Hi, we keep losing orders from press shops and transformer repairers who want to move dies, coils and transformers between crane bays and won't have rails let into the floor. I want a battery-driven flat transfer cart for them: the crane sets the load down, and an operator walks the cart across with a radio handset. Count on 50 a year. The price list already says 10 t, 48 V (the customers have the chargers), 4.4 kW of drive and four hours on a charge.

The load's centre lands within 150 mm of the deck's middle each way, and the worst load puts all 10 t on one foot of 800 x 400 mm. Bases go up to 2 m square and mustn't stand on bare steel. Over everything the cart may be 2.8 m wide, 2.9 m long and 550 mm high, with 35 mm clear under it. It has to turn round in a 5.5 m bay, do at least 18 m/min, climb 2 % loaded, and live with any one wheel standing 10 mm high or low. The halls are dry, but there's dust and swarf. It needs a stop on the cart as well as on the handset, and if it dies we must be able to tow it away with the load on. Empty it may weigh 4 t, and it gets lifted by four shackles with 30 mm pins. If the battery gasses, vent it to EN 62485-3.

I'd like it to cost us no more than 16,000 euros to build. We're a steel fabrication shop. Our milling table takes 1 m, so nothing longer can be machined after welding, and there's no money for press tools.

## Design

I start with the weights. The cart may weigh 4 t; I plan on 3.45 t, so 13.45 t or 132 kN rolls. With 3 % rolling resistance and the 2 % ramp, the pull is 132 x 0.05 = 6.6 kN. The other hard cases are the single foot, the uneven floor, and a turn from rest with the full load on.

**Which wheels drive, and which give way**

Two driven wheels that steer by their difference in speed need no steering gear. Put amidships, they would turn the cart in the least room, but they would need casters at both ends and springs to keep the drives loaded over a 10 mm error. I put them at the rear, 915 mm behind the middle and 1,900 apart. The cart then turns about a point between them, and the far corner sweeps √(2,165² + 1,250²) = 2,500 mm. That makes a 5.0 m circle, which the bay allows.

At the front, two casters fixed to the frame would make a rigid four-point stand, and a frame stiff enough for 10 t won't twist by 10 mm. One central caster cures that, but takes the whole front load, 79 kN with the load 150 mm forward. So I hang two casters on a rocker that swings on a lengthwise pin. The frame still stands on three points, and each caster takes 39.5 kN while they trail straight, and one of them about 43 when a turn on the spot swings both to one side. Twin wheels halve that again, to about 20 kN.

The rocker swings 1.29° to a stop. A caster 10 mm off level needs 10/1,320, or 0.43°. The price of three points is tipping: on the empty cart about 1.1 t at a front corner of the load area lifts a rear wheel (3.45 t x 443/1,352, measured across the cart from the tipping line). Two inductive switches watch the rocker and stop the cart at about 0.8°.

**Getting 10 t under half a metre**

The height adds up over the drive wheel: 300 wheel, 10 air, 10 flange, 160 beam, 12 deck plate, 8 surface, together 500 mm. A 400 mm wheel would break the 550 limit.

A 40 mm slab as deck would weigh almost 2 t, half the allowance. I use 12 mm plate on two box beams over the wheels, with ribs across the battery bay between them. About a fifth of the 10 t foot's load passes over the plates to the next ribs. The rest bends the middle rib, 25 x 130, by 14.5 kN m. With deck strip and ledges its section modulus is 108 cm³, so it sees 134 MPa. If the foot stands between two ribs, the 12 mm cover spans 325 mm under 0.31 MPa: 169 MPa as a simple strip. S235 would leave a margin of only 1.39 on yield, so the covers are of S355, and so are the cross channels.

The surface is 8 mm phenolic laminate, laid loose inside a welded steel border, so a worn board is lifted out and replaced. The border is only 50 mm wide: at 100, a 2 m base standing 150 mm off centre would lie 45 mm over bare steel.

**Turning on the spot sets the gear**

The ramp asks 6.6 kN x 0.15 m / 2 = 495 N m a wheel. Two 2.2 kW motors of 14 N m at 1,500 rpm make up the 4.4 kW. Through 70:1 at 93 % each gives 910 N m and 20 m/min. A 40:1 gear would be faster and still give 521 N m, but starting a turn with loaded casters trailing takes about 1,300 N m by my estimate. At 40:1 the peak would be near 1,030; at 70:1 it is 1,800, under the reducer's 2,000.

I can't machine seats in a 2.5 m frame, so nothing may depend on alignment there. The reducer rides on the wheel shaft by its hollow shaft, and a rubber-bushed torque arm holds it, with 1,800/0.25 = 7.2 kN at peak. The shaft runs in two spherical roller bearings, which forgive a skewed housing. Their centres are 240 mm apart, so 46 kN on the heavier wheel bends the 70 mm seat by about 58 MPa. At peak torque the arm's pull bends the shaft harder, by 96 MPa at the circlip's 57 mm groove (7.2 kN x 242 mm); what the groove's notch and the torsion add, and the fatigue life that leaves, are still to be worked out. The housings sit on pads that are milled first and welded on from a jig beam. A spring-applied brake on each motor holds 16 x 70 = 1,120 N m at the wheel, where the ramp asks 200.

The treads are polyurethane of 93 Shore A, cured on cast steel cores. The caster treads are cambered, and the casters trail by 100 mm, which helps them to swivel under load.

**A rocker longer than the milling table**

The rocker is a welded box 1,610 mm long. At the knee, where it is shallowest, 39.5 kN on a lever of up to 310 mm gives 49 MPa in plain bending; I estimate about 120 MPa in the notch with the trail's twist, to be strain-gauged. The slewing rings need flat seats, so each gets its own 25 mm caster plate, milled separately and screwed on. The hub and the frame's bosses are bored beforehand and welded in on mandrels, and 0.2 mm of play round the 60 mm pin takes up what the welding draws.

**How the shop makes it**

At 50 a year most flat parts are laser-cut S235, and channels and bars are sawn. Folds are plain press-brake bends, and holes close to a bend are drilled afterwards. Wheel cores and bearing housings are sand castings, which asks for draft, fillets and stock on the cut faces. Shafts and pin are turned and ground 42CrMo4. Motors, reducers, brakes, bearings, slewing rings and electrics are bought.

**Battery, air and leads**

Lithium would save weight that I don't need, at a price that the 16,000 euros can't spare. Eight lead-acid blocks of 12 V 150 Ah, four in series and two strings, give 48 V and 300 Ah. Their gas leaves by slots in the service covers and the two open seams of the laminate. Welded spacers keep about 125 cm² open even when the boards are pushed together; I reckon the standard asks about 110. Gutters under the slots carry swarf and water past the blocks.

Controllers and relays sit in a gasketed box under one cover. Power leads cross the bay in welded loops; the leads to lamps and sensors pass the left beam in grommets and lie in the edge channels. No lead crosses the rocker or a swivel. The console's stop button and the radio receiver's stop relays feed one safety relay, which opens the contactor and drops both brakes. Behind a hatch that opens without tools are the isolator, the charging socket and a lever that frees both brakes for towing. A 20 mm eye, welded to the middle of each end, takes a rigid bar on an upright 25 mm pin.

**Putting it together**

The frame is welded upside down and painted. Each wheel and gear motor is built on the bench and bolted up as one unit. The rocker goes in complete with its casters, and the pin is pushed through from the front. Control box, switchgear and battery follow, then skirts, console, covers and boards. Later the blocks lift out through the service covers.

**Check against the brief**

- 10 t, on one 800 x 400 foot: met, with more than the usual margin of 1.5 on yield. The middle rib's 134 MPa leaves 1.68, since S235 over 16 mm thick yields at 225; an outer rib, which has no ledges, takes 350/800 of the load when the foot lies crosswise and 150 mm to the side, and its 143 MPa (10.1 kN m on 70 cm³) leaves 1.57; the cover's 169 leaves 2.1 in S355. With the foot 150 mm forward the cross channel sees 192 (23.1 kN m on 120 cm³, without the deck's help), which would leave 1.22 in S235 and leaves 1.85 in S355. A hard set-down by the crane is to be tested. Small feet in the middle of a cover are not allowed for and need planks.
- Size: met without the bumpers asked for below, 2,507 wide over latch and console screws, 2,600 long over sensors and towing eyes, 500 high.
- No load on bare steel: met. The laminate is 2,306 square inside a border of 2,310, and a 2 m base that stands 150 mm off centre either way needs 2,300.
- Clearance: met, 45 mm under the reducers, about 43 with the treads squeezed.
- Turning room: met without bumpers, 5.0 m. Bumpers 200 mm deep and rounded at the corners make it up to 2 x (2,500 + 200) = 5,400 mm, which leaves 50 mm a side and is to be tried in a bay. The torque is to be tested. With the load at its worst corner the lighter drive wheel keeps 18.7 kN, and 1,300 N m there needs a friction of 0.46, so it may slip. If it does, the control must begin turns with a short run in a curve, which swings the casters at less torque, and the room for that must be worked out.
- Speed and ramp: met, 20 m/min, and 910 N m against 495.
- Floor error of 10 mm: met for a drive wheel or a whole caster, 0.43° against the 0.8° trip. If only one wheel of a twin stands high or low, one tread takes the caster's full 39.5 kN; to be tested.
- 48 V and 4.4 kW: met. Whether the customers' chargers suit sealed lead-acid blocks and the cart's socket is to be asked. Four hours: to be tested. At full load on the level I expect about 1.9 kW from 11.5 usable kWh, some six hours; at full motor power it would be little over two. Which of these the price list means is an open question to the brief's author; if it is full power, the battery must grow.
- Mass: 3.45 t, an estimate, to be weighed.
- Lifting: the lugs' eyes are 36 mm for the 30 mm pins; strength to be proof-loaded.
- Stops: provided, to be tested. Towing: provided, to be tested. The lever frees both brakes, and 6.6 kN on a welded eye bends the end channel by 95 MPa (2.7 kN m on 29 cm³, without the deck's help), against a yield of 235; what the back-driven gears and the swinging casters add is to be measured. Venting: met by area with the deck clear, but missed under a load, which covers the seams, so the cart must be charged empty. As loads do get left on, ducts of at least 110 cm² must take the gas out through the sides; their way past the outer ribs and the beams is to be worked out, and whether they draw without a fan is to be tested.
- Dust and swarf: the control box is gasketed, and the wheels' bearings and the slewing rings are sealed, but the rocker's bushes are only greased; to be tested.
- Cost: not costed, so the 16,000 euros aren't shown to be kept; parts and shop hours, with bumpers and ducts, must be priced before release. Lead-acid blocks, undriven casters and tool-free sheet work serve it.

Two weak spots remain. The obstacle sensors are only an aid, with no bumper or scanner, so the operator must keep the path in view. A load hides people, and their protection is missed until each end has a pressure-sensitive bumper, round the corners too, wired to the safety relay, that leaves lamps, sensors, front hatches and towing eyes free; its depth is to be worked out from the stopping distance, within the 200 mm that the brief's size leaves at each end and the 150 at each side. In a turn on the spot the front corners run 2,500/950 = 2.6 times as fast as the drive wheels, so the control slows turns until no corner runs faster than the 20 m/min of straight travel, which leaves the wheels 7.6 m/min on the spot; whether the cart then stops within the bumper's depth is to be tested. And the tilt switches see a lifted wheel, not one that is merely light; how much of the lighter wheel's 18.7 kN is left when the cart brakes, on the ramp too, has to be worked out.

Neither the bumpers nor the battery's ducts are in the model you see next, and both hold up its release.

design.py (build123d, millimetres) builds the pieces and their assembly, and ends with product, the parts list, where each made piece names the folder of its shop programs. Its other words: bodies: what moves as one, the first standing still; joins: how the copies of a body hold; joints: a tree, each at 0 in the pose drawn; stops: copies that meet at the end of a range; couples: gears, screws, belts and cables; rolls: how it runs on the floor; cables: drawn only; order: each copy with the way it comes from, and how far; show: about six seconds of the product at work; along: threaded on before the wire is fixed; carries: the load of its use; yearly: how many are made in a year; spec: the ratings, loads, sizes and flows of such a product; drives: what moves each axis; tools: tool points with their payload; unit: two parts of one bought reducer or screw. Part 1 of 5:

FILE: design.py
"""Trackless battery transfer cart for 10 t: two driven wheels at the rear, two twin casters on a rocker at the front."""

import math
from collections import namedtuple

from build123d import *


# Body
DECK = 2500  # over the band, both ways
HEIGHT = 500
FLOOR_GAP = 60
BAND_H, BAND_T, BAND_FILLER, BAND_JOINT = 150, 5, 150, 1
STITCH, STITCH_PITCH, STITCHES = (50, 5), 285, 8  # where the stitch welds bite into the band's lower edge
HALF = DECK / 2 - BAND_T  # middle to the painted faces
TOP_T = 8  # rim, border and overlay
RIM_W, BORDER_W, OVERLAY_STRIP_W = 40, 50, 130  # the border keeps clear of a base of 2000 that stands 150 off the middle
REAR_SEAM = 10  # an open seam runs from rim to rim inside the rear border
OVERLAY = 2 * (HALF - RIM_W - BORDER_W)
OVERLAY_PLAY, OVERLAY_SEAM = 2, 10  # the two long seams let the battery's gas out
SEAM_Y = (OVERLAY_STRIP_W + OVERLAY_SEAM) / 2
STRIP_JOINT_X, OVERLAY_EYE_Y = 255, 450
SEAM_SPACER, SEAM_SPACERS_X = (60, 8, 6), (STRIP_JOINT_X, 700, 1030)  # welded down in the seams, so that no board can slide over them
PLATE_T = 12  # deck plate
UNDER_DECK = HEIGHT - TOP_T - PLATE_T
EDGE_H, EDGE_W, EDGE_T = 200, 75, 10  # edge channel
EDGE_Z = UNDER_DECK - EDGE_H
EDGE_IN = HALF - EDGE_T
EDGE_TOE = HALF - EDGE_W
EDGE_NOTCH, EDGE_SNIPE, EDGE_PLAY = 16, 25, 3  # plates that enter the channel clear its rolled flange, root and toe

# Skirts and hatches. On each face of the cart u runs to the right, seen from outside.
SKIRT_T, SEAM = 3, 2
SKIRT_H = EDGE_Z - SEAM - FLOOR_GAP
SKIRT_IN = HALF - SKIRT_T
SCREW_LOW, SCREW_HIGH = 78, 260  # heights of the two rows of screws
CORNER_U = 1225
POST_W, POST_T, POST_PAIR = 50, 8, 12  # a seam post has screws POST_PAIR to each side
POST_Z = FLOOR_GAP + 2
POST_L = EDGE_Z - POST_Z
SILL_Z, SILL_H = 68, 30  # below it the hatch's edge stands free for the fingers
SIDE_SEAM_POST, SIDE_FRONT_POST, SIDE_REAR_POST = 240, 730, 815
END_SEAM, END_OUTER_POST, REAR_INNER_POST, FRONT_SEAM = 600, 880, 300, 185
SIDE_HATCH_W = 460
FRONT_HATCH_W = END_SEAM - FRONT_SEAM - SEAM
FRONT_HATCH_U = (END_SEAM + FRONT_SEAM) / 2
SIDE_HINGES, FRONT_HINGES = 364, 295  # centre to centre
HINGE_L, HINGE_W = 60, 40
HINGE_T, KNUCKLE, HINGE_PIN = 3, 10, 5  # friction in the knuckles keeps a raised hatch up
HINGE_HOLE_U, HINGE_HOLE_V = 18, 14
HINGE_Z = EDGE_Z - SEAM / 2
LATCH_KNOB, LATCH_FLUTES, LATCH_FLANGE = (14, 10), 12, (16, 1.5)  # a quarter turn by hand opens the side hatch, for isolator and charging socket
LATCH_BARREL, LATCH_SPINDLE, LATCH_NUT, LATCH_PLAY = (12, 10.5), (7, 5.5), (15, 3), 0.3  # barrel and spindle: across, and over the flats
LATCH_TONGUE, LATCH_SCREW, LATCH_GRIP = (28, 12, 2.5), (4, 8), SKIRT_T + POST_T  # tongue: reach, width, thickness
SIDE_SILL_Z = SCREW_LOW + 12  # the tongue turns up behind this sill
WINDOW_U, WINDOW_W, WINDOW_Z, WINDOW_R = 458, 176, 162, 25
VENT_U, VENT_Z = 915, 170  # wheel-shaped cut-outs
VENT_EYE, VENT_SLOT = 30, (42, 16, 37)  # slot: length, height, place above the eye
VENT_INNER_R, VENT_INNER_W, VENT_OUTER_R, VENT_LINE = 46, 13, 68, 4
VENT_TOP, VENT_EAR, VENT_EAR_LOW, VENT_TOP_END = 44, 80, 22, 34
VENT_OUTER_ARCS = [(-85, 36), (-39, 48)]  # start and sweep, with a bridge between them
LABEL_L, LABEL_H, LABEL_T, LABEL_Z = 140, 82, 1, 220
DATA_PLATE_U, DIRECTION_PLATE_U, RIVET_EDGE = 630, 1145, 7
LAMP_D, LAMP_L, LAMP_Z, REAR_LAMP_U = 70, 42, 238, -100
REAR_SENSOR, FRONT_SENSOR = (71, 246), (0, 158)  # u and height of the bracket's shelf
SENSOR_W, SENSOR_L, SENSOR_H, SENSOR_OFF, SENSOR_PITCH = 50, 45, 18, 10, 36
BRACKET_W, BRACKET_L, BRACKET_H, BRACKET_T, BRACKET_HOLE_V = 56, 52, 20, 3, 13
SENSOR_LEAD_U = -39  # where the lead enters the skirt

# Console
CONSOLE_Z, CONSOLE_W, CONSOLE_H, CONSOLE_T = 178, 424, 184, 2  # inside the recess
CONSOLE_LIP, CONSOLE_LEAN = 14, 18
CONSOLE_RUN = CONSOLE_H * math.tan(math.radians(CONSOLE_LEAN))
BEZEL_W, BEZEL_H = 480, 224
SCREEN_W, SCREEN_H, SCREEN_T = 200, 146, 8
SCREEN_BACK, SCREEN_SCREWS = (168, 126, 28), (186, 110)
PANEL_HOLE = 22.3  # IEC 60947-5-1 hole for 22 mm devices
STOP_AT, RED_BUTTON_AT, KEY_AT = (-160, 0), (182, -15), (134, 52)
SELECTORS_AT = [(-160, 56), (182, 52)]
BUTTONS_AT = [(-134, -52), (134, 0), (134, -52)]

# Frame under the deck
TRACK, AXLE_X = 1900, -915
BEAM_W, WEB_T, FLANGE_W, FLANGE_T, FLANGE_R = 248, 15, 270, 10, 16  # box beams over the wheels
BEAM_IN, BEAM_OUT = (TRACK - BEAM_W) / 2, (TRACK + BEAM_W) / 2
BEAM_H, BELLY_H, BELLY_X, BELLY_RUN = 160, 370, 570, 120
BEAM_Z = UNDER_DECK - BEAM_H
LOOM_X, LOOM_Z, LOOM_HOLE, LOOM_BORE, LOOM_LIP = 400, 335, 60, 50, 5
BOWDEN_X, BOWDEN_Z, BOWDEN_HOLE, BOWDEN_BORE, BOWDEN_LIP = -195, 245, 30, 20, 2.5
DIAPHRAGM_T, SNIPE = 10, 20
CROSS_W, CROSS_T = 65, 10  # cross channels, as deep as the beams' ends
BAY_X, AXLE_BAY = 570, 200  # backs of the channels: at the battery bay, and apart at the axle
RIB_T, RIB_H, RIB_Y, AXLE_RIB_T = 25, 130, 400, 20  # the middle rib bears 10 t on a foot of 800 x 400 at 135 MPa
COVER_X, COVER_Y, COVER_PLAY, COVER_R = BAY_X + 46, (30, 800), 2, 20
COVER_SCREW_X, COVER_SCREW_PITCH, COVER_EYE = BAY_X + 26, 300, (400, 60)
GAS_SLOT, GAS_PITCH, GAS_SLOTS = (65, 12), 85, 13  # under the overlay's seams: 125 cm2 with the boards pushed together, where EN 62485-3 asks 110
GUTTER = (2 * BAY_X - 30, 30, 15, 4)  # a channel under the slots, which takes what falls through them past the battery: length, width, flange, wall
LEDGE = (2 * BAY_X, 50, 20)  # under the long edges of each cover
GUSSET, GUSSET_SNIPE, GUSSET_PITCH, GUSSETS = (40, 80, 10), 10, 190, 5  # under each ledge: reach, height, thickness
LUG_T, LUG_EYE_Y, LUG_EYE_Z, LUG_EYE, LUG_R = 15, 1195, 243, 36, 38  # the lug's edge shows in the window
LOOM_WAY_Z = 335  # lugs and outriggers leave the edge channel free below this
TOW_EYE, TOW_EYE_HOLE, TOW_EYE_Z = (60, 55, 20), (28, 26), 310  # width, reach, thickness; the hole's distance from the channel, and its size; between lamp and band
WHEEL_PAD, WHEEL_PAD_RECESS, FOOT_THREAD = (400, 60, 40), 5, 23  # one over each bearing housing
SWITCH_PLATE, SWITCH_PLATE_Z = (-400, 210, 170, 6), 205  # from, to, height, thickness
SOCKET_SHELF, SHELF_NOTCH = (150, 100, 10), (62, 52)
BEARER, BEARER_T, BEARER_L = 50, 6, 391
LOOP_D, LOOP_W, LOOP_H, LOOP_R, LOOP_X = 8, 54, 38, 12, BAY_X - 40  # cable loops, on the rod's centre line; the looms run beside the battery

# Drive wheel, measured along the shaft from the wheel's middle
WHEEL_D, WHEEL_W, CORE_D, RIM_IN_D, HUB_D, HUB_L, CORE_WEB = 300, 160, 256, 212, 118, 140, 30
CORE_DRAFT, CORE_FILLET, TREAD_EDGE = 3, 8, 4
TREAD_COMPOUND = "polyurethane rubber, 93 Shore A"
SEAT_D, SEAT_TIGHT = 70, 0.06  # the wheel is pressed on, so that reversing does not work its key
WHEEL_KEY, OUTPUT_KEY, MOTOR_KEY, BRAKE_KEY = (20, 12, 110, 7.5), (16, 10, 160, 6), (8, 7, 40, 4), (6, 6, 14, 3.5)  # DIN 6885 A: b, h, l, t1
KEY_TOP_PLAY = 0.4
COLLAR_D, SHOULDER_D, SHOULDER_L = 80, 72, 2
BEARING_D, BEARING_OD, BEARING_W, BEARING_AT = 60, 110, 28, 106  # 22212
NUT_AT = BEARING_AT + BEARING_W
KM12, KM10, NUT_W = (60, 80, 2), (50, 70, 1.5), 11  # DIN 981: thread, outside, pitch
CIRCLIP, CIRCLIP_GROOVE, CIRCLIP_LAND = (70, 2), (57, 2.15), 7  # DIN 471 for a shaft of 60: outside and thickness, groove, and from the bearing to the seat's end
THREAD_END, SEAL_LAND_D = 148, 58
OUTPUT_AT, OUTPUT_BORE, OUTPUT_L, OUTPUT_PLAY, END_PLAY = 180, 55, 210, 0.02, 0.3  # the reducer's hollow shaft, H7/h6, between shoulder and end plate
END_PLATE, END_THREAD = (76, 12), 32
HOUSING_AT, FLOAT = 88, 2  # the outer bearing locates the shaft; the inner housing stands FLOAT nearer to the wheel
HOUSING_W, HOUSING_D, HOUSING_DRAFT, HOUSING_FILLET = 60, 164, 1.5, 8
HOUSING_H = BEAM_Z - FLANGE_T - WHEEL_PAD[2] + WHEEL_PAD_RECESS - WHEEL_D // 2
FOOT_L, FOOT_T, FOOT_HOLES, SPOT_D, SPOT_DEEP = 350, 31, (-150, -112, 112, 150), 34, 3
WHEEL_SEAL, CAP_SEAL = (80, 100, 10), (SEAL_LAND_D, 72, 8)  # DIN 3760 A; the oversize of the rubber jacket and the lip's grip are left out
CAP_D, CAP_T, CAP_PCD, CAP_ROOM_D, CAP_ROOM, CAP_NIPPLE = 156, 18, 135, 100, 10, 6.5
BLIND_SPIGOT, SEAL_SPIGOT, SPIGOT_PLAY = 13.7, 10, 0.06

# Gear motor, which rides on the wheel shaft and is held by a torque arm
RATIO, MOTOR_RPM, MOTOR_NM, GEAR_EFFICIENCY = 70, 1500, 14, 0.93
REDUCER_Y = TRACK / 2 - OUTPUT_AT - OUTPUT_L / 2
REDUCER_W, REDUCER_LOW, REDUCER_HIGH, REDUCER_BACK, REDUCER_FRONT = 170, 105, 145, 112, 180
ARM_L, ARM_T, ARM_D, ARM_EYE, ARM_PCD, ARM_THREAD = 250, 12, 184, 72, 150, 22
ARM_BUSH, ARM_PLAY = (20, 56, 60), 2  # bore, outside, length
ARM_PIN, ARM_PIN_HEAD, ARM_PIN_THREAD = (20, 100), (30, 14, 10), (16, 22)  # ISO 7379: shoulder; head, height and key; thread
ANCHOR_T, ANCHOR_PILOT, ARM_PIN_LEAD = 40, 15, 0.5  # the shoulder lies H7/h8 in rib and anchor: at peak torque it bends by 120 MPa, and its thread only keeps it in
ARM_Y = REDUCER_Y - (REDUCER_W + ARM_T) / 2
FORK_GAP = ARM_BUSH[2] + 2 * ARM_PLAY
INPUT_RISE, MOTOR_AT = 10, 280
FLANGE_D, FLANGE_SPIGOT, FLANGE_PCD, MOTOR_SHAFT, MOTOR_SHAFT_L = 200, 130, 165, 24, 50  # IEC 60072 FF165
MOTOR_D, MOTOR_L, MOTOR_FLANGE_T, MOTOR_TAIL = 144, 200, 12, 20
TERMINAL_BOX, TERMINAL_BOX_AT, TERMINAL_H, TERMINAL_PITCH = (90, 50, 80), 65, 96, 44
BRAKE_D, BRAKE_L, BRAKE_PCD, BRAKE_DISC, BRAKE_PLATE, BRAKE_GAP = 128, 48.4, 112, 9, 7, 0.2
BRAKE_LEAD_AT, BRAKE_LEAD_TURN, FAN_AT, COWL_AT, COWL_L, COWL_T = 41, 120, 258, 180, 104, 1.5
COWL_D, SHIELD_D, FAN_D = 156, 128, 144  # the air leaves between cowl and end shield, along the fins
RELEASE_AT, RELEASE_L, RELEASE_D, RELEASE_TURN, BOWDEN_D = 24, 132, 8, 8, 5  # hand release of the brake, and its cable

SWIVEL_X, SWIVEL_Y, PIVOT_Z = 900, 660, 235
PIN_D, PIN_PLAY, PIN_L = 60, 0.2, 390  # H8/c8, which takes up what welding draws bosses and hub
BUSH_OD, BUSH_L, BUSH_FLANGE_D, BUSH_FLANGE, BUSH_TIGHT = 70, 60, 95, 3.5, 0.06
ROCKER_HUB_D, ROCKER_HUB_L = 105, 258
ROCKER_WEB_T, ROCKER_TOP, ROCKER_LOW, ROCKER_FLAT, ROCKER_KNEE = 20, 450, 160, 90, 450  # a closed box, whose webs rise from the flat under the hub to the knee, and run level over the seats
ROCKER_FLANGE_W, ROCKER_FLANGE_T, ROCKER_BEND, GREASE_HOLE = 230, 12, 24, 50  # the flanges leave a land for their fillets on the webs; the hole reaches the hub's nipple, and vents the box
ROCKER_WEB_TOP = ROCKER_TOP - ROCKER_FLANGE_T
ROCKER_RIBS_Y, ROCKER_SNIPE = (ROCKER_KNEE + 15, SWIVEL_Y - 75, SWIVEL_Y + 75), 10  # a rib at the knee, and one to each side of the swivel
ROCKER_W, SEAT_L, CASTER_HOLES, SEAT_T, SEAT_HOLE, SEAT_Z = 250, 290, (150, 244), 20, 100, 340
ROCKER_END = SWIVEL_Y + SEAT_L / 2
BOLSTER_AT, BOLSTER_T, BOLSTER_LOW, BOLSTER_FLAT, BOLSTER_RISE_Y = 139, 25, 135, 110, 440
BOSS_D, BOSS_L, BOSS_AT, WELD_PLAY = 140, 40, 133, 0.2
KEEPER, KEEPER_FLAT, KEEPER_HOLES = (90, 40, 8), 22, (50, 44)  # holes: apart, and below the pin's axis
STOP_PAD = (240, 60, 12)
STOP_GAP = UNDER_DECK - STOP_PAD[2] - ROCKER_TOP
ROCKER_ARM = math.hypot(ROCKER_END, ROCKER_TOP - PIVOT_Z)
ROCK = round(math.degrees(math.asin((ROCKER_TOP + STOP_GAP - PIVOT_Z) / ROCKER_ARM) - math.asin((ROCKER_TOP - PIVOT_Z) / ROCKER_ARM)), 2)
# A load that lifts a drive wheel tips the frame towards a rocker stop. On the way the rocker's far web sinks out of sight of a tilt switch in the front bolster, which stops the cart.
TILT_Y, TILT_TRIP, TILT_GAP = 760, 0.8, 4  # the trip, in degrees, leaves 18 of floor error between the casters
TILT_SWITCH, TILT_SLEEVE, TILT_NUT, TILT_HOLE = (18, 65), (10, 8), (24, 4), 18.5  # IEC 60947-5-2 barrel M18 x 1, and its length; nut: across flats, height
TILT_OVERRUN = 6  # a switch lets go only when the web's edge, with its fillet weld, has sunk so far below the switch's axis
TILT_Z = ROCKER_WEB_TOP + TILT_OVERRUN - round(TILT_Y * math.tan(math.radians(TILT_TRIP)))

# Casters
CASTER_D, CASTER_W, CASTER_CORE_D, CASTER_RIM_IN_D, CASTER_HUB_D, CASTER_WEB = 250, 90, 210, 178, 122, 24
TRAIL, TWIN_GAP, CAMBER = 100, 10, 3  # the long trail and the cambered tread let a loaded caster swivel from rest
BALL_D, BALL_OD, BALL_W, BALL_SHOULDER = 50, 90, 20, 82  # 6210 2RS
SPACER_OD, SPACER_PLAY, SPACER_BODY, SPACER_NECK, SLIP = 58, 0.2, 80, 3, 0.02  # the body centres a bearing spacer in its hub
CHEEK_T, CHEEK_IN, CHEEK_BACK, CHEEK_LOW, CHEEK_FRONT, CHEEK_NOSE = 20, 110, 50, 30, 175, 30
STUB_D, STUB_FLAT, STUB_HOLE, STUB_THREAD, SLOT_PLAY, FORK_PLAY = 40, 15, 12, 20, 0.4, 1  # the axle's ends lie in open slots of the cheeks
CROWN_Z, CROWN_X, CROWN_W, CROWN_T = 260, (-132, 104), 280, 25
SLEW_BORE, SLEW_OD, SLEW_H, SLEW_STEP, SLEW_RACE = 143, 249, 34, 4, 196  # four-point slewing ring; each ring stands SLEW_STEP beyond the other
SLEW_PCDS, SLEW_SCREWS, SLEW_SINK, SLEW_PILOT, PILOT_PLAY = (165, 227), 12, (18, 11), 2, 0.1
CASTER_PLATE = (264, SEAT_L, 25)
SLEW_Z = CROWN_Z + CROWN_T - SLEW_PILOT
NIPPLE_AIM = 30  # the ring's grease nipple looks at the front hatch
RING_TIGHT, CAP_TIGHT = 0.025, 0.09  # of a bearing ring that turns with its seat, and of a pressed fan

# Battery
BLOCK, BLOCK_TERMINAL, TERMINAL_X, STRING_FUSE = (485, 172, 228), (20, 12, 14), 200, (28, 28, 30)  # terminal: across, height, thread
BLOCK_HANDLE, HANDLE_X = (60, 110, 24), 110
CRIMP, CRIMP_PALM, CRIMP_BARREL = (17, 3), 16, (14, 36)  # cable lug: width and thickness of the palm, its reach, and the barrel's size and reach
POLE_COVER, POLE_COVER_T = (76, 34), 2
BLOCK_PLAY, BLOCK_STOP = 0.2, (600, 10, 25)
CUSHION, CUSHION_GAP = (600, 25, 10), 7  # sponge strips take up the blocks' tolerance, and keep an air gap between the rows
BLOCK_X, BLOCK_PITCH = (BLOCK[0] + BLOCK_PLAY) / 2, BLOCK[1] + CUSHION_GAP
TRAY_Z, TRAY_T, TRAY_R, TRAY_X, TRAY_Y, TRAY_LIP = 70, 6, 8, BAY_X, 410, 50
TRAY_BOLT_X, TRAY_BOLTS_Y = BAY_X + 36, (-330, -110, 110, 330)
DRAIN_D, DRAIN_X = 16, BAY_X - 30  # under the gutters' ends
HOLD_DOWN, TIE_Y, TIE_L = (810, 40, 10), 385, 275
BLOCK_Z = TRAY_Z + TRAY_T
BLOCK_TOP = BLOCK_Z + BLOCK[2]
HOLD_DOWN_Z = BLOCK_TOP + CUSHION_GAP

# Control box, and the devices in it and behind the side hatch
BOX, BOX_Y, BOX_Z, BOX_T, BOX_EAR = (700, 330, 160), 600, 250, 2, 24
BEARERS_X, BOX_SCREWS_Y = (300, -210), 284  # the rear bearer leaves room to draw the motor's cowl
LID_SCREWS, LID_W, LID_EDGE = (734, 240), 344, 28
GASKET, GASKET_W = (722, 336, 6), 15
LID_POST = (7.1, 6)  # self-clinching standoffs, which stop the lid with the gasket squeezed by a third
LID_Z = BOX[2] - BOX_T + LID_POST[1]
MOUNT = (676, 306, 6)
MOUNT_Z = BOX_Z + BOX_T + MOUNT[2]
DEVICE_FOOT, DEVICE_EAR = 5, 15  # foot: thickness, and length past the body
CONTROLLER, CONTROLLERS_AT = (170, 120, 55), [(-185, 72), (-185, -72)]
CONTACTOR, CONTACTOR_AT = (70, 56, 70), (240, -120)
MINUS_BAR, MINUS_BAR_AT = (90, 30, 40), (230, -60)
CONVERTER, CONVERTER_AT = (110, 70, 42), (60, -5)
PLC, PLC_AT = (125, 90, 62), (20, 95)
STRIP, STRIP_AT = (110, 40, 40), (60, -100)
SAFETY_RELAY, SAFETY_RELAY_AT = (100, 45, 75), (205, -8)
CONTROL_FUSE, CONTROL_FUSE_AT = (44, 24, 36), (135, -138)
CUT_OFF, CUT_OFF_AT = (80, 24, 60), (30, -138)
BOARD, BOARD_AT, BOARD_HOLES, STANDOFF_H, PLUG_H = (130, 90, 1.6), (205, 75), (120, 80), 10, 12
FUSE, FUSE_AT = (100, 40, 40), (130, 48)
ISOLATOR, ISOLATOR_AT = (70, 70, 45), (140, -38)
SOCKET, SOCKET_AT, SOCKET_OUT = (56, 70, 28), (-10, -5), 113  # it hangs under its shelf and looks out of the hatch
RECEIVER, RECEIVER_AT = (100, 76, 44), (-330, -42)
AERIAL_U, AERIAL_L, AERIAL_BASE = -392, 105, (30, 14)  # a thin black rod in the rear lifting window, where the steel does not screen it
TOW_BASE, TOW_PIVOT, TOW_ARM, TOW_HANDLE, TOW_TURN = (40, 70, 48), 34, 30, 175, 38
TOW_AT = (BOWDEN_X - TOW_ARM, BOWDEN_Z - SWITCH_PLATE_Z)  # the pivot of the lever that frees both brakes for towing
Gland = namedtuple("Gland", "d thread spanner height hexagon neck seal thinnest cable nut_spanner nut grams")  # nylon glands to EN 62444
GLAND_SIZES = {"Power gland": Gland(25, 10, 30, 30, 7.2, 25.8, 21.6, 9, 17, 32, 6, (9.9, 3.2, 6.2, 2.8)),
               "Cable gland": Gland(20, 9, 25, 27, 6.5, 21.2, 17.2, 7, 13, 26, 6, (6.5, 2.1, 4.2, 2)),
               "Sensor gland": Gland(12, 8, 15, 21, 5, 12.4, 9.8, 3.5, 7, 18, 5, (2, 0.6, 1.3, 1))}
GLAND_PARTS, GLAND_RING, GLAND_PLAY = ("body", "seal", "dome nut", "locknut"), 1, 0.4
POWER_GLANDS = [(y + 22, 50) for _, y in CONTROLLERS_AT]  # across, and above the floor
MOTOR_GLANDS = [(y + dy, h) for _, y in CONTROLLERS_AT for dy, h in ((-22, 50), (-8, 88))]  # Hall, brake
SUPPLY_GLANDS = [(-120, 100), (-60, 100), (-10, 100), (40, 100), (90, 100), (125, 50), (35, 50)]  # battery plus, radio, battery minus, buttons, screen, both alarms
SENSOR_GLANDS = [(80, 50), (-10, 50), (-45, 50), (-85, 50), (135, 100)]  # both obstacle sensors, both tilt switches, key

# Fasteners
CLEAR = {3: 3.4, 4: 4.5, 5: 5.5, 6: 6.6, 8: 9, 10: 11, 12: 13.5, 16: 17.5}  # ISO 273
HEXAGON = {8: (13, 5.3), 10: (16, 6.4), 12: (18, 7.5), 16: (24, 10)}  # ISO 4017: across flats, head height
CAP_HEAD = {3: (5.5, 2.5), 5: (8.5, 4), 6: (10, 5), 10: (16, 8), 16: (24, 14)}  # ISO 4762: head, key
BUTTON_HEAD = {4: (7.6, 2.2, 2.5), 6: (10.5, 3.3, 4)}  # ISO 7380: head, height, key
WASHER = {8: (8.4, 16, 1.6), 16: (17, 30, 3)}  # ISO 7089
SINK_D = 17.92  # ISO 10642 M8

X, Y, Z = Vector(1, 0, 0), Vector(0, 1, 0), Vector(0, 0, 1)
BOTH = (1, -1)
ON_FLOOR = (Align.CENTER, Align.CENTER, Align.MIN)
HANGING = (Align.CENTER, Align.CENTER, Align.MAX)


def at(origin, up=Z, along=X):
    """The place of a piece whose z points along up and whose x points along along."""
    return Plane(origin, x_dir=along, z_dir=up).location


def corners(length, width):
    return [(sx * length / 2, sy * width / 2) for sx in BOTH for sy in BOTH]


def row_of(pitch, count):
    return [(k - (count - 1) / 2) * pitch for k in range(count)]


def ring_of(pcd, count, start=45):
    return [(pcd / 2 * math.cos(a), pcd / 2 * math.sin(a)) for a in (math.radians(start + 360 * k / count) for k in range(count))]


def mirrored(half):
    """An outline from its right half, which runs from the top to the bottom."""
    return [*half, *((-x, y) for x, y in reversed(half))]


def rounded(points, radii):
    """A polygon with the corners of the given numbers rounded."""
    with BuildSketch() as outline:
        area = sum(a[0] * b[1] - a[1] * b[0] for a, b in zip(points, [*points[1:], points[0]]))
        Polygon(*(points if area > 0 else points[::-1]), align=None)
        for number, radius in radii.items():
            fillet(outline.vertices().sort_by_distance((*points[number], 0))[0], radius)
    return outline.sketch


def folded(points, thickness, radius):
    """The section of a folded sheet that lies to the left of a line of corners; radius is the inside one."""
    line = [Vector(p) for p in points]
    lefts = [Z.cross(b - a).normalized() for a, b in zip(line, line[1:])]
    pairs = list(zip([lefts[0], *lefts], [*lefts, lefts[-1]]))
    other = [p + (a + b) * (thickness / (1 + a.dot(b))) for p, (a, b) in zip(line, pairs)]
    radii = {}
    for k, (a, b) in enumerate(pairs[1:-1], 1):
        turns_left = a.cross(b).Z > 0
        radii[k] = radius + thickness * turns_left
        radii[-1 - k] = radius + thickness * (not turns_left)
    return rounded([(p.X, p.Y) for p in [*line, *reversed(other)]], radii)


def turned(profile, radii=None):
    """A solid of revolution about z from (radius, z) corners."""
    with BuildPart() as part:
        with BuildSketch(Plane.XZ):
            add(rounded(profile, radii or {}))
        revolve(axis=Axis.Z)
    return part.part


def sleeve_profile(bore, outside, length, edge=0.5):
    r, big = bore / 2, outside / 2
    return [(r + edge, 0), (big - edge, 0), (big, edge), (big, length - edge), (big - edge, length), (r + edge, length), (r, length - edge), (r, edge)]


def plate(length, width, thickness, holes=(), radius=0):
    """A flat rectangle standing on z = 0, with holes (x, y, diameter)."""
    with BuildPart() as part:
        with BuildSketch():
            if radius:
                RectangleRounded(length, width, radius)
            else:
                Rectangle(length, width)
            for x, y, d in holes:
                with Locations((x, y)):
                    Circle(d / 2, mode=Mode.SUBTRACT)
        extrude(amount=thickness)
    return part.part


def sized(points, d):
    return [(x, y, d) for x, y in points]


# ---------------------------------------------------------------- Frame

COVER_MIDDLE, COVER_W = sum(COVER_Y) / 2, COVER_Y[1] - COVER_Y[0]
COVER_HOLES = [(sx * COVER_SCREW_X, k * COVER_SCREW_PITCH) for sx in BOTH for k in (-1, 0, 1)]


def make_deck_plate():
    with BuildPart() as part:
        with BuildSketch():
            Rectangle(2 * HALF, HALF, align=(Align.CENTER, Align.MIN))
            with Locations((0, COVER_MIDDLE)):
                RectangleRounded(2 * COVER_X, COVER_W, COVER_R, mode=Mode.SUBTRACT)
        extrude(amount=PLATE_T)
    return part.part


def make_service_cover():
    with BuildPart() as part:
        add(plate(2 * (COVER_X - COVER_PLAY), COVER_W - 2 * COVER_PLAY, PLATE_T, radius=COVER_R))
        with Locations(*[(x, y, PLATE_T) for x, y in COVER_HOLES]):
            CounterSinkHole(CLEAR[8] / 2, SINK_D / 2, counter_sink_angle=90)
        with Locations(*[(s * COVER_EYE[0], s * COVER_EYE[1]) for s in BOTH]):
            Hole(12 / 2)  # M12, for lifting eyes
        with BuildSketch():
            with Locations(*[(x, SEAM_Y - COVER_MIDDLE) for x in row_of(GAS_PITCH, GAS_SLOTS) if abs(x) not in SEAM_SPACERS_X]):
                SlotOverall(*GAS_SLOT)
        extrude(amount=PLATE_T, mode=Mode.SUBTRACT)
    return part.part


def make_cover_ledge():
    return plate(*LEDGE)


def make_ledge_gusset():
    """The origin is the corner between ledge and web, whose weld the snipe clears. At the middle rib the nose carries a gutter."""
    (reach, height, thickness), nose = GUSSET, GUTTER[2] + GUSSET_SNIPE
    with BuildPart() as part:
        with BuildSketch():
            Polygon((GUSSET_SNIPE, 0), (0, -GUSSET_SNIPE), (0, -height), (GUSSET_SNIPE, -height), (reach, -nose), (reach, 0), align=None)
        extrude(amount=thickness)
    return part.part


def make_drip_gutter():
    return channel(*GUTTER)


BELLY_LINE = [(-EDGE_IN, -BEAM_H), (-BELLY_X - BELLY_RUN, -BEAM_H), (-BELLY_X, -BELLY_H), (BELLY_X, -BELLY_H), (BELLY_X + BELLY_RUN, -BEAM_H), (EDGE_IN, -BEAM_H)]


def channel_notch():
    """The upper corner of a plate that enters the edge channel, from the deck to the channel's web; the deck is at height 0."""
    toe = EDGE_TOE - EDGE_PLAY
    return [(toe, 0), (toe, -EDGE_NOTCH), (EDGE_IN - EDGE_SNIPE, -EDGE_NOTCH), (EDGE_IN, -EDGE_NOTCH - EDGE_SNIPE)]


def make_beam_web():
    top = [*reversed(channel_notch()), *((-x, z) for x, z in channel_notch())]
    with BuildPart() as part:
        with BuildSketch():
            add(rounded([*BELLY_LINE, *top], {1: FLANGE_R + FLANGE_T, 2: FLANGE_R, 3: FLANGE_R, 4: FLANGE_R + FLANGE_T}))
            for x, z, d in ((LOOM_X, LOOM_Z, LOOM_HOLE), (BOWDEN_X, BOWDEN_Z, BOWDEN_HOLE)):
                with Locations((x, z - UNDER_DECK)):
                    Circle(d / 2, mode=Mode.SUBTRACT)
        extrude(amount=WEB_T)
    return part.part


def make_beam_flange():
    with BuildPart() as part:
        with BuildSketch(Plane.XZ):
            add(folded(BELLY_LINE[::-1], FLANGE_T, FLANGE_R))
        extrude(amount=FLANGE_W / 2, both=True)
    return part.part


def diaphragm(height, width=BEAM_W - 2 * WEB_T, snipe=SNIPE):
    """A bulkhead of a box beam; its sniped corners clear the welds and vent the cells."""
    with BuildPart() as part:
        with BuildSketch() as outline:
            Rectangle(width, height, align=(Align.CENTER, Align.MAX))
            chamfer(outline.vertices(), snipe)
        extrude(amount=DIAPHRAGM_T)
    return part.part


def make_belly_diaphragm():
    return diaphragm(BELLY_H)


def make_end_diaphragm():
    return diaphragm(BEAM_H)


def channel(length, height, flange, wall):
    """A channel along x, its back on z = 0 and its flanges towards +z."""
    with BuildPart() as part:
        with BuildSketch(Plane.YZ):
            Rectangle(height, flange, align=(Align.CENTER, Align.MIN))
            with Locations((0, wall)):
                Rectangle(height - 2 * wall, flange, align=(Align.CENTER, Align.MIN), mode=Mode.SUBTRACT)
        extrude(amount=length / 2, both=True)
    return part.part


def hinge_holes(hinges, v):
    return [(u + s * HINGE_HOLE_U, v) for u in hinges for s in BOTH]


SIDE_HINGE_US = [s * SIDE_HINGES / 2 for s in BOTH]
FRONT_HINGE_US = [side * FRONT_HATCH_U + s * FRONT_HINGES / 2 for side in BOTH for s in BOTH]
CHANNEL_HINGE_V = HINGE_Z + HINGE_HOLE_V - EDGE_Z - EDGE_H / 2


def edge_channel(hinges=()):
    with BuildPart() as part:
        add(channel(2 * HALF, EDGE_H, EDGE_W, EDGE_T))
        for s in BOTH:
            split(bisect_by=Plane((s * HALF, 0, 0), z_dir=(-s, 0, -1)))
        for u, v in hinge_holes(hinges, CHANNEL_HINGE_V):
            with Locations((u, v, 0)):
                Cylinder(4 / 2, EDGE_T, align=ON_FLOOR, mode=Mode.SUBTRACT)  # M4
    return part.part


def make_edge_channel():
    return edge_channel()


def make_side_hatch_channel():
    return edge_channel(SIDE_HINGE_US)


def make_front_channel():
    return edge_channel(FRONT_HINGE_US)


def make_axle_channel():
    return channel(2 * BEAM_IN, BEAM_H, CROSS_W, CROSS_T)


BAY_TOP_HOLES = [(s * COVER_MIDDLE + k * COVER_SCREW_PITCH, COVER_SCREW_X - BAY_X) for s in BOTH for k in (-1, 0, 1)]
BAY_LOW_HOLES = [(y, TRAY_BOLT_X - BAY_X) for y in TRAY_BOLTS_Y]


def make_bay_channel():
    with BuildPart() as part:
        add(channel(2 * BEAM_IN, BEAM_H, CROSS_W, CROSS_T))
        for s, holes, d in zip(BOTH, (BAY_TOP_HOLES, BAY_LOW_HOLES), (8, 10)):
            with Locations(*[at((x, s * BEAM_H / 2, z), up=s * Y) for x, z in holes]):
                Cylinder(d / 2, CROSS_T, align=HANGING, mode=Mode.SUBTRACT)  # M8 above, M10 below
    return part.part


def make_bay_rib():
    return plate(2 * BAY_X, RIB_H, RIB_T)


ARM_PIN_V = WHEEL_D / 2 + ARM_L - BEAM_Z - BEAM_H / 2


def fork_plate(thickness, seat):
    """One side of a torque arm's fork. The shoulder screw enters at z = 0, and its seat is so deep."""
    r = ARM_PIN[0] / 2
    with BuildPart(mode=Mode.PRIVATE) as part:
        add(plate(AXLE_BAY, BEAM_H, thickness))
        with Locations(at((0, ARM_PIN_V, 0), up=-Z)):
            CounterSinkHole(r, r + ARM_PIN_LEAD, seat, counter_sink_angle=90)
    return part.part


def make_axle_rib():
    return fork_plate(AXLE_RIB_T, AXLE_RIB_T)


def make_torque_anchor():
    with BuildPart() as part:
        add(fork_plate(ANCHOR_T, ANCHOR_PILOT))
        with Locations((0, ARM_PIN_V)):
            Hole(ARM_PIN_THREAD[0] / 2)  # M16
    return part.part


def outrigger_top():
    """From the beam's outer web along the deck into the edge channel: x is the cart's y, y its height."""
    return [(BEAM_OUT, UNDER_DECK), *((y, UNDER_DECK + z) for y, z in channel_notch()), (EDGE_IN, LOOM_WAY_Z)]


def make_outrigger():
    with BuildPart() as part:
        with BuildSketch():
            with Locations((-BEAM_OUT, -UNDER_DECK)):
                add(rounded([*outrigger_top(), (BEAM_OUT, LOOM_WAY_Z)], {}))
        extrude(amount=DIAPHRAGM_T)
    return part.part


def make_lifting_lug():
    nose, foot = LUG_EYE_Y + LUG_R, LUG_EYE_Z - LUG_R
    toe, under = EDGE_TOE - EDGE_PLAY, EDGE_Z - EDGE_PLAY
    ear = [(toe, LOOM_WAY_Z), (toe, under), (nose, under), (nose, foot), (BEAM_OUT, foot)]
    with BuildPart() as part:
        with BuildSketch():
            with Locations((-BEAM_OUT, -UNDER_DECK)):
                add(rounded([*outrigger_top(), *ear], {6: 10, 9: LUG_R}))
                with Locations((LUG_EYE_Y, LUG_EYE_Z)):
                    Circle(LUG_EYE / 2, mode=Mode.SUBTRACT)
        extrude(amount=LUG_T)
    return part.part


TILT_HOLES = [(s * TILT_Y, TILT_Z - PIVOT_Z) for s in BOTH]


def make_bolster():
    half = [(BEAM_IN, UNDER_DECK), (BEAM_IN, BEAM_Z), (BOLSTER_RISE_Y, BEAM_Z), (BOLSTER_FLAT, BOLSTER_LOW)]
    with BuildPart() as part:
        with BuildSketch():
            add(rounded(mirrored([(y, z - PIVOT_Z) for y, z in half]), dict.fromkeys((2, 3, 4, 5), 80)))
            Circle((BOSS_D + WELD_PLAY) / 2, mode=Mode.SUBTRACT)
            with Locations(*TILT_HOLES):
                Circle(TILT_HOLE / 2, mode=Mode.SUBTRACT)
        extrude(amount=BOLSTER_T)
    return part.part


KEEPER_BOLTS = [(s * KEEPER_HOLES[0] / 2, -KEEPER_HOLES[1]) for s in BOTH]
KEEPER_THREAD = 20


def make_pivot_boss():
    with BuildPart() as part:
        add(turned(sleeve_profile(PIN_D, BOSS_D, BOSS_L, 1)))
        with Locations(*[(x, y, BOSS_L) for x, y in KEEPER_BOLTS]):
            Hole(10 / 2, KEEPER_THREAD)  # M10
    return part.part


def make_rocker_stop():
    return plate(*STOP_PAD)


def make_towing_eye():
    """y = 0 lies on an end channel, and the hole takes the upright pin of a tow bar."""
    (width, reach, thickness), (middle, hole) = TOW_EYE, TOW_EYE_HOLE
    with BuildPart() as part:
        with BuildSketch():
            add(rounded([(-width / 2, 0), (width / 2, 0), (width / 2, reach), (-width / 2, reach)], {2: 25, 3: 25}))
            with Locations((0, middle)):
                Circle(hole / 2, mode=Mode.SUBTRACT)
        extrude(amount=thickness)
    return part.part


WHEEL_PAD_HOLES = [(x, 0) for x in FOOT_HOLES]
FOOT_PLAY = 0.4


def make_wheel_pad():
    """Its face z = 0 is welded to the beam; the ends of the recess are the housing's shear stops."""
    with BuildPart() as part:
        add(plate(*WHEEL_PAD))
        with Locations((0, 0, WHEEL_PAD[2])):
            Box(FOOT_L + FOOT_PLAY, WHEEL_PAD[1], WHEEL_PAD_RECESS, align=HANGING, mode=Mode.SUBTRACT)
        with Locations(*[(*hole, WHEEL_PAD[2] - WHEEL_PAD_RECESS) for hole in WHEEL_PAD_HOLES]):
            Hole(16 / 2, FOOT_THREAD)  # M16
    return part.part


POST_HOLES = [z - POST_Z - POST_L / 2 for z in (SCREW_LOW, SCREW_HIGH)]
SEAM_POST_HOLES = [(x, s * POST_PAIR) for x in POST_HOLES for s in BOTH]
SILL_HOLE = SCREW_LOW - SILL_Z - SILL_H / 2
SIDE_SILL_L, FRONT_SILL_L = 2 * SIDE_SEAM_POST - POST_W, END_SEAM - FRONT_SEAM - POST_W


def make_skirt_post():
    return plate(POST_L, POST_W, POST_T, [(x, 0, 6) for x in POST_HOLES])  # M6


def make_seam_post():
    return plate(POST_L, POST_W, POST_T, sized(SEAM_POST_HOLES, 6))  # M6


def make_side_sill():
    return plate(SIDE_SILL_L, SILL_H, POST_T)


def make_front_sill():
    return plate(FRONT_SILL_L, SILL_H, POST_T, [(0, SILL_HOLE, 6)])  # M6


def angle(length, leg, wall):
    """An angle along x, its corner on the axis and its legs towards +y and +z."""
    with BuildPart() as part:
        with BuildSketch(Plane.YZ):
            Polygon((0, 0), (leg, 0), (leg, wall), (wall, wall), (wall, leg), (0, leg), align=None)
        extrude(amount=length / 2, both=True)
    return part.part


CORNER_HOLE = SKIRT_IN - CORNER_U


def make_corner_post():
    with BuildPart() as part:
        add(angle(POST_L, POST_W, POST_T))
        with Locations(*[place for x in POST_HOLES for place in (at((x, CORNER_HOLE, 0)), at((x, 0, CORNER_HOLE), up=Y))]):
            Cylinder(6 / 2, POST_T, align=ON_FLOOR, mode=Mode.SUBTRACT)  # M6
    return part.part


BOX_SCREWS = [(x, s * BOX_SCREWS_Y / 2) for x in BEARERS_X for s in BOTH]
BEARER_HOLES = [(BOX_Y + s * BOX_SCREWS_Y / 2 - BEAM_IN + BEARER_L / 2, BEARER / 2) for s in BOTH]


def make_box_bearer():
    with BuildPart() as part:
        add(angle(BEARER_L, BEARER, BEARER_T))
        with Locations(*BEARER_HOLES):
            Cylinder(6 / 2, BEARER_T, align=ON_FLOOR, mode=Mode.SUBTRACT)  # M6
    return part.part


def device_holes(size, middle=(0, 0)):
    """The screws in a device's foot: two, or four if it is wide."""
    rows = (0,) if size[1] < 100 else (size[1] / 2 - DEVICE_EAR, DEVICE_EAR - size[1] / 2)
    return [(middle[0] + s * (size[0] + DEVICE_EAR) / 2, middle[1] + y) for s in BOTH for y in rows]


TOW_HOLES = [(TOW_ARM / 2, v) for v, _ in device_holes(TOW_BASE)]
SWITCH_HOLES = [*(hole for device in ((FUSE, FUSE_AT), (ISOLATOR, ISOLATOR_AT), (RECEIVER, RECEIVER_AT)) for hole in device_holes(*device)), *((TOW_AT[0] + u, TOW_AT[1] + v) for u, v in TOW_HOLES)]


def make_switch_plate():
    start, end, height, thickness = SWITCH_PLATE
    with BuildPart() as part:
        with BuildSketch():
            with Locations(((start + end) / 2, 0)):
                RectangleRounded(end - start, height, 6)
            for x, y, d in [*sized(SWITCH_HOLES, 5), (BOWDEN_X, TOW_AT[1], BOWDEN_HOLE + 2 * BOWDEN_LIP + 5)]:  # M5, and room for the grommet
                with Locations((x, y)):
                    Circle(d / 2, mode=Mode.SUBTRACT)
        extrude(amount=thickness)
    return part.part


SHELF_HOLES = [(SOCKET_OUT - SOCKET_SHELF[0] / 2, u) for u, _ in device_holes(SOCKET)]


def make_socket_shelf():
    """x points out of the hatch; the socket's cables rise through the notch."""
    with BuildPart() as part:
        add(plate(*SOCKET_SHELF, sized(SHELF_HOLES, 5)))  # M5
        with BuildSketch():
            with Locations((-SOCKET_SHELF[0] / 2, 0)):
                RectangleRounded(2 * SHELF_NOTCH[0], SHELF_NOTCH[1], 12)
        extrude(amount=SOCKET_SHELF[2], mode=Mode.SUBTRACT)
    return part.part


def make_cable_loop():
    with BuildPart() as part:
        with BuildLine(Plane.XZ) as path:
            FilletPolyline((-LOOP_W / 2, 0), (-LOOP_W / 2, LOOP_H), (LOOP_W / 2, LOOP_H), (LOOP_W / 2, 0), radius=LOOP_R)
        with BuildSketch(Plane((-LOOP_W / 2, 0, 0))):
            Circle(LOOP_D / 2)
        sweep(path=path.line)
    return part.part


# ---------------------------------------------------------------- Deck top and band

RIM_L = 2 * HALF - RIM_W  # on its middle line
BAND_L = DECK - BAND_FILLER - BAND_T
OVERLAY_L = OVERLAY - 2 * OVERLAY_PLAY
OVERLAY_W = (OVERLAY - OVERLAY_STRIP_W) / 2 - OVERLAY_SEAM - OVERLAY_PLAY
OVERLAY_Y = (OVERLAY_STRIP_W + OVERLAY_W) / 2 + OVERLAY_SEAM
OVERLAY_STRIP_L, STRIP_END_L = ((OVERLAY_L - OVERLAY_PLAY) / 2 + s * STRIP_JOINT_X for s in BOTH)
END_BORDER_L, END_BORDER_W = OVERLAY + BORDER_W, BORDER_W - REAR_SEAM
FRONT_BORDER_L = HALF - RIM_W - SEAM_Y - SEAM / 2  # it is jointed in line with the overlay's seams


def make_deck_rim():
    with BuildPart() as part:
        with BuildSketch():
            Trapezoid(RIM_L + RIM_W, RIM_W, 45)
        extrude(amount=TOP_T)
    return part.part


def make_end_border():
    return plate(END_BORDER_L, END_BORDER_W, TOP_T)


def make_border_filler():
    return plate(BORDER_W - SEAM, END_BORDER_W, TOP_T)


def make_front_border():
    return plate(FRONT_BORDER_L, BORDER_W, TOP_T)


def make_front_border_filler():
    return plate(2 * SEAM_Y - SEAM, BORDER_W, TOP_T)


def make_side_border():
    return plate(OVERLAY, BORDER_W, TOP_T)


def make_band():
    with BuildPart() as part:
        with BuildSketch():
            Rectangle(BAND_L, BAND_H)
            with Locations((0, -BAND_H / 2)):
                with GridLocations(STITCH_PITCH, 0, STITCHES, 1):
                    SlotOverall(STITCH[0], 2 * STITCH[1], mode=Mode.SUBTRACT)
        extrude(amount=BAND_T)
    return part.part


def make_band_filler():
    return plate(BAND_FILLER - BAND_JOINT, BAND_H, BAND_T)


def make_seam_spacer():
    return plate(*SEAM_SPACER)


def make_overlay_sheet():
    return plate(OVERLAY_L, OVERLAY_W, TOP_T, [(0, OVERLAY_EYE_Y - OVERLAY_Y, 12)])  # M12: a cover's lifting eye raises the sheet's edge


def make_overlay_strip():
    return plate(OVERLAY_STRIP_L, OVERLAY_STRIP_W, TOP_T)


def make_overlay_strip_end():
    return plate(STRIP_END_L, OVERLAY_STRIP_W, TOP_T)


# ---------------------------------------------------------------- Skirts and hatches

def top_and_bottom(*us):
    return [(u, z) for u in us for z in (SCREW_LOW, SCREW_HIGH)]


HATCH_EDGE, CONSOLE_EDGE = SIDE_HATCH_W / 2 + SEAM, CONSOLE_W / 2 + CONSOLE_T + SEAM
SIDE_SCREWS = {post: top_and_bottom(SIDE_SEAM_POST + POST_PAIR, post, CORNER_U) for post in (SIDE_FRONT_POST, SIDE_REAR_POST)}
BEZEL_SCREWS = top_and_bottom(SIDE_SEAM_POST - POST_PAIR)
RIVETS = [(DATA_PLATE_U + u, LABEL_Z + v) for u, v in corners(LABEL_L - 2 * RIVET_EDGE, LABEL_H - 2 * RIVET_EDGE)]
OUTER_SPAN, OUTER_SCREWS = (END_SEAM + SEAM / 4, SKIRT_IN - SEAM / 4), [*top_and_bottom(END_SEAM + POST_PAIR, CORNER_U), (END_OUTER_POST, SCREW_LOW)]
INNER_SPAN, INNER_SCREWS = (SEAM / 4, END_SEAM - SEAM / 4), [*top_and_bottom(POST_PAIR, END_SEAM - POST_PAIR), (REAR_INNER_POST, SCREW_LOW)]
MIDDLE_SPAN, MIDDLE_SCREWS = (SEAM / 2 - FRONT_SEAM, FRONT_SEAM - SEAM / 2), top_and_bottom(POST_PAIR - FRONT_SEAM, FRONT_SEAM - POST_PAIR)
LEAD_HOLE = 8


def bracket_screws(shelf):
    return [(shelf[0] + s * SENSOR_PITCH / 2, shelf[1] + BRACKET_HOLE_V) for s in BOTH]


def sensor_lead(shelf):
    return shelf[0] + SENSOR_LEAD_U, shelf[1] - SENSOR_H / 2


def sensor_holes(shelf):
    return [*sized(bracket_screws(shelf), CLEAR[4]), (*sensor_lead(shelf), LEAD_HOLE)]

def vent():
    """The wheel-shaped opening, as a stencil whose islands hang on bridges."""
    with BuildSketch() as opening:
        Circle(VENT_EYE / 2)
        with Locations((0, VENT_SLOT[2])):
            Rectangle(*VENT_SLOT[:2])
        SlotArc(CenterArc((0, 0), VENT_INNER_R, -77, 72), VENT_INNER_W)
        for start, arc in VENT_OUTER_ARCS:
            SlotArc(CenterArc((0, 0), VENT_OUTER_R, start, arc), VENT_LINE)
        ear = [(VENT_TOP_END, VENT_TOP), (VENT_EAR, VENT_TOP), (VENT_EAR, VENT_EAR_LOW), (VENT_OUTER_R, VENT_EAR_LOW - VENT_LINE)]
        add(folded([(u, v + VENT_LINE / 2) for u, v in ear[::-1]], VENT_LINE, 1))
        mirror(about=Plane.YZ)
    return opening.sketch


def skirt(span, screws, holes=(), side=False):
    """A panel between two values of u, with its origin in the middle of its lower edge."""
    with BuildPart() as part:
        with BuildSketch():
            Rectangle(span[1] - span[0], SKIRT_H, align=(Align.CENTER, Align.MIN))
            with Locations((-sum(span) / 2, -FLOOR_GAP)):
                for u, z, d in [*sized(screws, CLEAR[6]), *holes]:
                    with Locations((u, z)):
                        Circle(d / 2, mode=Mode.SUBTRACT)
                if side:
                    with Locations((WINDOW_U, WINDOW_Z)):
                        RectangleRounded(WINDOW_W, SKIRT_H, WINDOW_R, align=(Align.CENTER, Align.MIN), mode=Mode.SUBTRACT)
                    with Locations((VENT_U, VENT_Z)):
                        add(VENT, mode=Mode.SUBTRACT)
        extrude(amount=SKIRT_T)
    return part.part


VENT = vent()


def make_hatch_side_front_skirt():
    return skirt((HATCH_EDGE, HALF), SIDE_SCREWS[SIDE_FRONT_POST], sized(RIVETS, 3.1), side=True)


def make_hatch_side_rear_skirt():
    return skirt((HATCH_EDGE, HALF), SIDE_SCREWS[SIDE_REAR_POST], side=True)


def make_console_side_front_skirt():
    return skirt((CONSOLE_EDGE, HALF), SIDE_SCREWS[SIDE_FRONT_POST] + BEZEL_SCREWS, side=True)


def make_console_side_rear_skirt():
    return skirt((CONSOLE_EDGE, HALF), SIDE_SCREWS[SIDE_REAR_POST] + BEZEL_SCREWS, side=True)


def make_outer_end_skirt():
    return skirt(OUTER_SPAN, OUTER_SCREWS)


def make_rear_lamp_skirt():
    return skirt(INNER_SPAN, INNER_SCREWS, [(-REAR_LAMP_U, LAMP_Z, PANEL_HOLE)])


def make_rear_sensor_skirt():
    return skirt(INNER_SPAN, INNER_SCREWS, sensor_holes(REAR_SENSOR))


def make_front_middle_skirt():
    return skirt(MIDDLE_SPAN, MIDDLE_SCREWS, [(0, LAMP_Z, PANEL_HOLE), *sensor_holes(FRONT_SENSOR)])


def hatch(width, hinges, screws=()):
    return skirt((-width / 2, width / 2), screws, sized(hinge_holes((-hinges / 2, hinges / 2), HINGE_Z - HINGE_HOLE_V), CLEAR[4]))


def flatted(size, play=0):
    """A round with two flats, which keep it from turning."""
    with BuildSketch(mode=Mode.PRIVATE) as section:
        Circle((size[0] + play) / 2)
        Rectangle(size[1] + play, 2 * size[0], mode=Mode.INTERSECT)
    return section.sketch


def make_side_hatch():
    with BuildPart() as part:
        add(hatch(SIDE_HATCH_W, SIDE_HINGES))
        extrude(Pos(0, SCREW_LOW - FLOOR_GAP) * flatted(LATCH_BARREL, LATCH_PLAY), SKIRT_T, dir=Z, mode=Mode.SUBTRACT)
    return part.part


def make_front_hatch():
    return hatch(FRONT_HATCH_W, FRONT_HINGES, [(0, SCREW_LOW)])


def make_data_plate():
    return plate(LABEL_L, LABEL_H, LABEL_T, [(u - DATA_PLATE_U, z - LABEL_Z, 3.1) for u, z in RIVETS], radius=4)


def make_direction_plate():
    return plate(LABEL_L, LABEL_H, LABEL_T, radius=4)


SENSOR_AT = SENSOR_OFF + SENSOR_L / 2


def make_sensor_bracket():
    """x along the skirt, y up from the shelf's underside, z out from the skirt."""
    with BuildPart() as part:
        with BuildSketch(Plane.ZY):
            add(folded([(0, BRACKET_H), (0, 0), (BRACKET_L, 0)], BRACKET_T, BRACKET_T))
        extrude(amount=BRACKET_W / 2, both=True)
        with Locations(*bracket_screws((0, 0)), *[at((s * SENSOR_PITCH / 2, 0, SENSOR_AT), up=Y) for s in BOTH]):
            Cylinder(CLEAR[4] / 2, BRACKET_T, align=ON_FLOOR, mode=Mode.SUBTRACT)
    return part.part


# ---------------------------------------------------------------- Console: x along the side, y up, z out from the skirt

CONSOLE_LINE = [(0, -CONSOLE_H / 2), (-CONSOLE_LIP, -CONSOLE_H / 2), (-CONSOLE_LIP - CONSOLE_RUN, CONSOLE_H / 2), (0, CONSOLE_H / 2)]
PANEL = Pos(0, 0, -CONSOLE_LIP - CONSOLE_RUN / 2) * Rot(-CONSOLE_LEAN, 0, 0)
PANEL_DEVICES = [STOP_AT, RED_BUTTON_AT, KEY_AT, *SELECTORS_AT, *BUTTONS_AT]


def make_console_tub():
    holes = [*sized(PANEL_DEVICES, PANEL_HOLE), *sized(corners(*SCREEN_SCREWS), CLEAR[4])]
    with BuildPart() as part:
        with BuildSketch(Plane.ZY):
            add(folded(CONSOLE_LINE, CONSOLE_T, CONSOLE_T))
        extrude(amount=CONSOLE_W / 2, both=True)
        with BuildSketch(Plane(PANEL)):
            RectangleRounded(SCREEN_BACK[0] + 2, SCREEN_BACK[1] + 2, 2)
            for x, y, d in holes:
                with Locations((x, y)):
                    Circle(d / 2)
        extrude(amount=-CONSOLE_T, mode=Mode.SUBTRACT)
    return part.part


def make_console_cheek():
    tall, lap = CONSOLE_H / 2 + CONSOLE_T, 3 * CONSOLE_T
    with BuildPart() as part:
        with BuildSketch():
            add(rounded([(0, -tall), (0, tall), (-CONSOLE_LIP - CONSOLE_RUN - lap, tall), (-CONSOLE_LIP - lap, -tall)], {2: CONSOLE_T}))
        extrude(amount=CONSOLE_T)
    return part.part


def make_console_bezel():
    with BuildPart() as part:
        add(plate(BEZEL_W, BEZEL_H, CONSOLE_T, [(s * u, z - CONSOLE_Z, CLEAR[6]) for s in BOTH for u, z in BEZEL_SCREWS], radius=3))
        Box(CONSOLE_W, CONSOLE_H, CONSOLE_T, align=ON_FLOOR, mode=Mode.SUBTRACT)
    return part.part


# ---------------------------------------------------------------- Drive wheels

def core_outline(outside, width, rim_in, hub, hub_length, web):
    """The half section of a wheel core from the hub's lower face over the rim to its upper face."""
    slope = math.tan(math.radians(CORE_DRAFT))
    half = [(hub / 2 - slope * (hub_length - web) / 2, hub_length / 2), (hub / 2, web / 2), (rim_in / 2, web / 2), (rim_in / 2 + slope * (width - web) / 2, width / 2), (outside / 2, width / 2)]
    return [*((r, -z) for r, z in half), *reversed(half)]


CORE_FILLETS = dict.fromkeys((1, 2, 7, 8), CORE_FILLET)
DRIVE_CORE = (CORE_D, WHEEL_W, RIM_IN_D, HUB_D, HUB_L, CORE_WEB)
CASTER_CORE = (CASTER_CORE_D, CASTER_W, CASTER_RIM_IN_D, CASTER_HUB_D, CASTER_W, CASTER_WEB)


def key_reach(key, shaft):
    """From the axis to the floor of the hub's keyway."""
    return shaft / 2 - key[3] + key[1] + KEY_TOP_PLAY


def hub_keyway(key, shaft, length):
    with BuildPart(mode=Mode.PRIVATE) as part:
        Box(key_reach(key, shaft), key[0], length, align=(Align.MIN, Align.CENTER, Align.MIN))
    return part.part


def key_seat(key, shaft, z):
    """The place of a key on the +x side of a shaft along z."""
    return at((shaft / 2 - key[3], 0, z), up=X, along=Z)


def parallel_key(key):
    with BuildPart(mode=Mode.PRIVATE) as part:
        with BuildSketch():
            SlotOverall(key[2], key[0])
        extrude(amount=key[1])
    return part.part


def make_drive_wheel_core():
    r, h = SEAT_D / 2, HUB_L / 2
    with BuildPart() as part:
        add(turned([*core_outline(*DRIVE_CORE), (r + 1, h), (r, h - 1), (r, 1 - h), (r + 1, -h)], CORE_FILLETS))
        with Locations((0, 0, -h)):
            add(hub_keyway(WHEEL_KEY, SEAT_D, HUB_L), mode=Mode.SUBTRACT)
    return part.part


def make_drive_tread():
    r, big, h = CORE_D / 2, WHEEL_D / 2, WHEEL_W / 2
    return turned([(r, -h), (big - TREAD_EDGE, -h), (big, TREAD_EDGE - h), (big, h - TREAD_EDGE), (big - TREAD_EDGE, h), (r, h)])


SHAFT_END = OUTPUT_AT + OUTPUT_L + END_PLAY
OUTPUT_MIDDLE = OUTPUT_AT + OUTPUT_L / 2
CENTRE_D, CENTRE_DEEP = 8, 4  # centre holes of the ground shafts
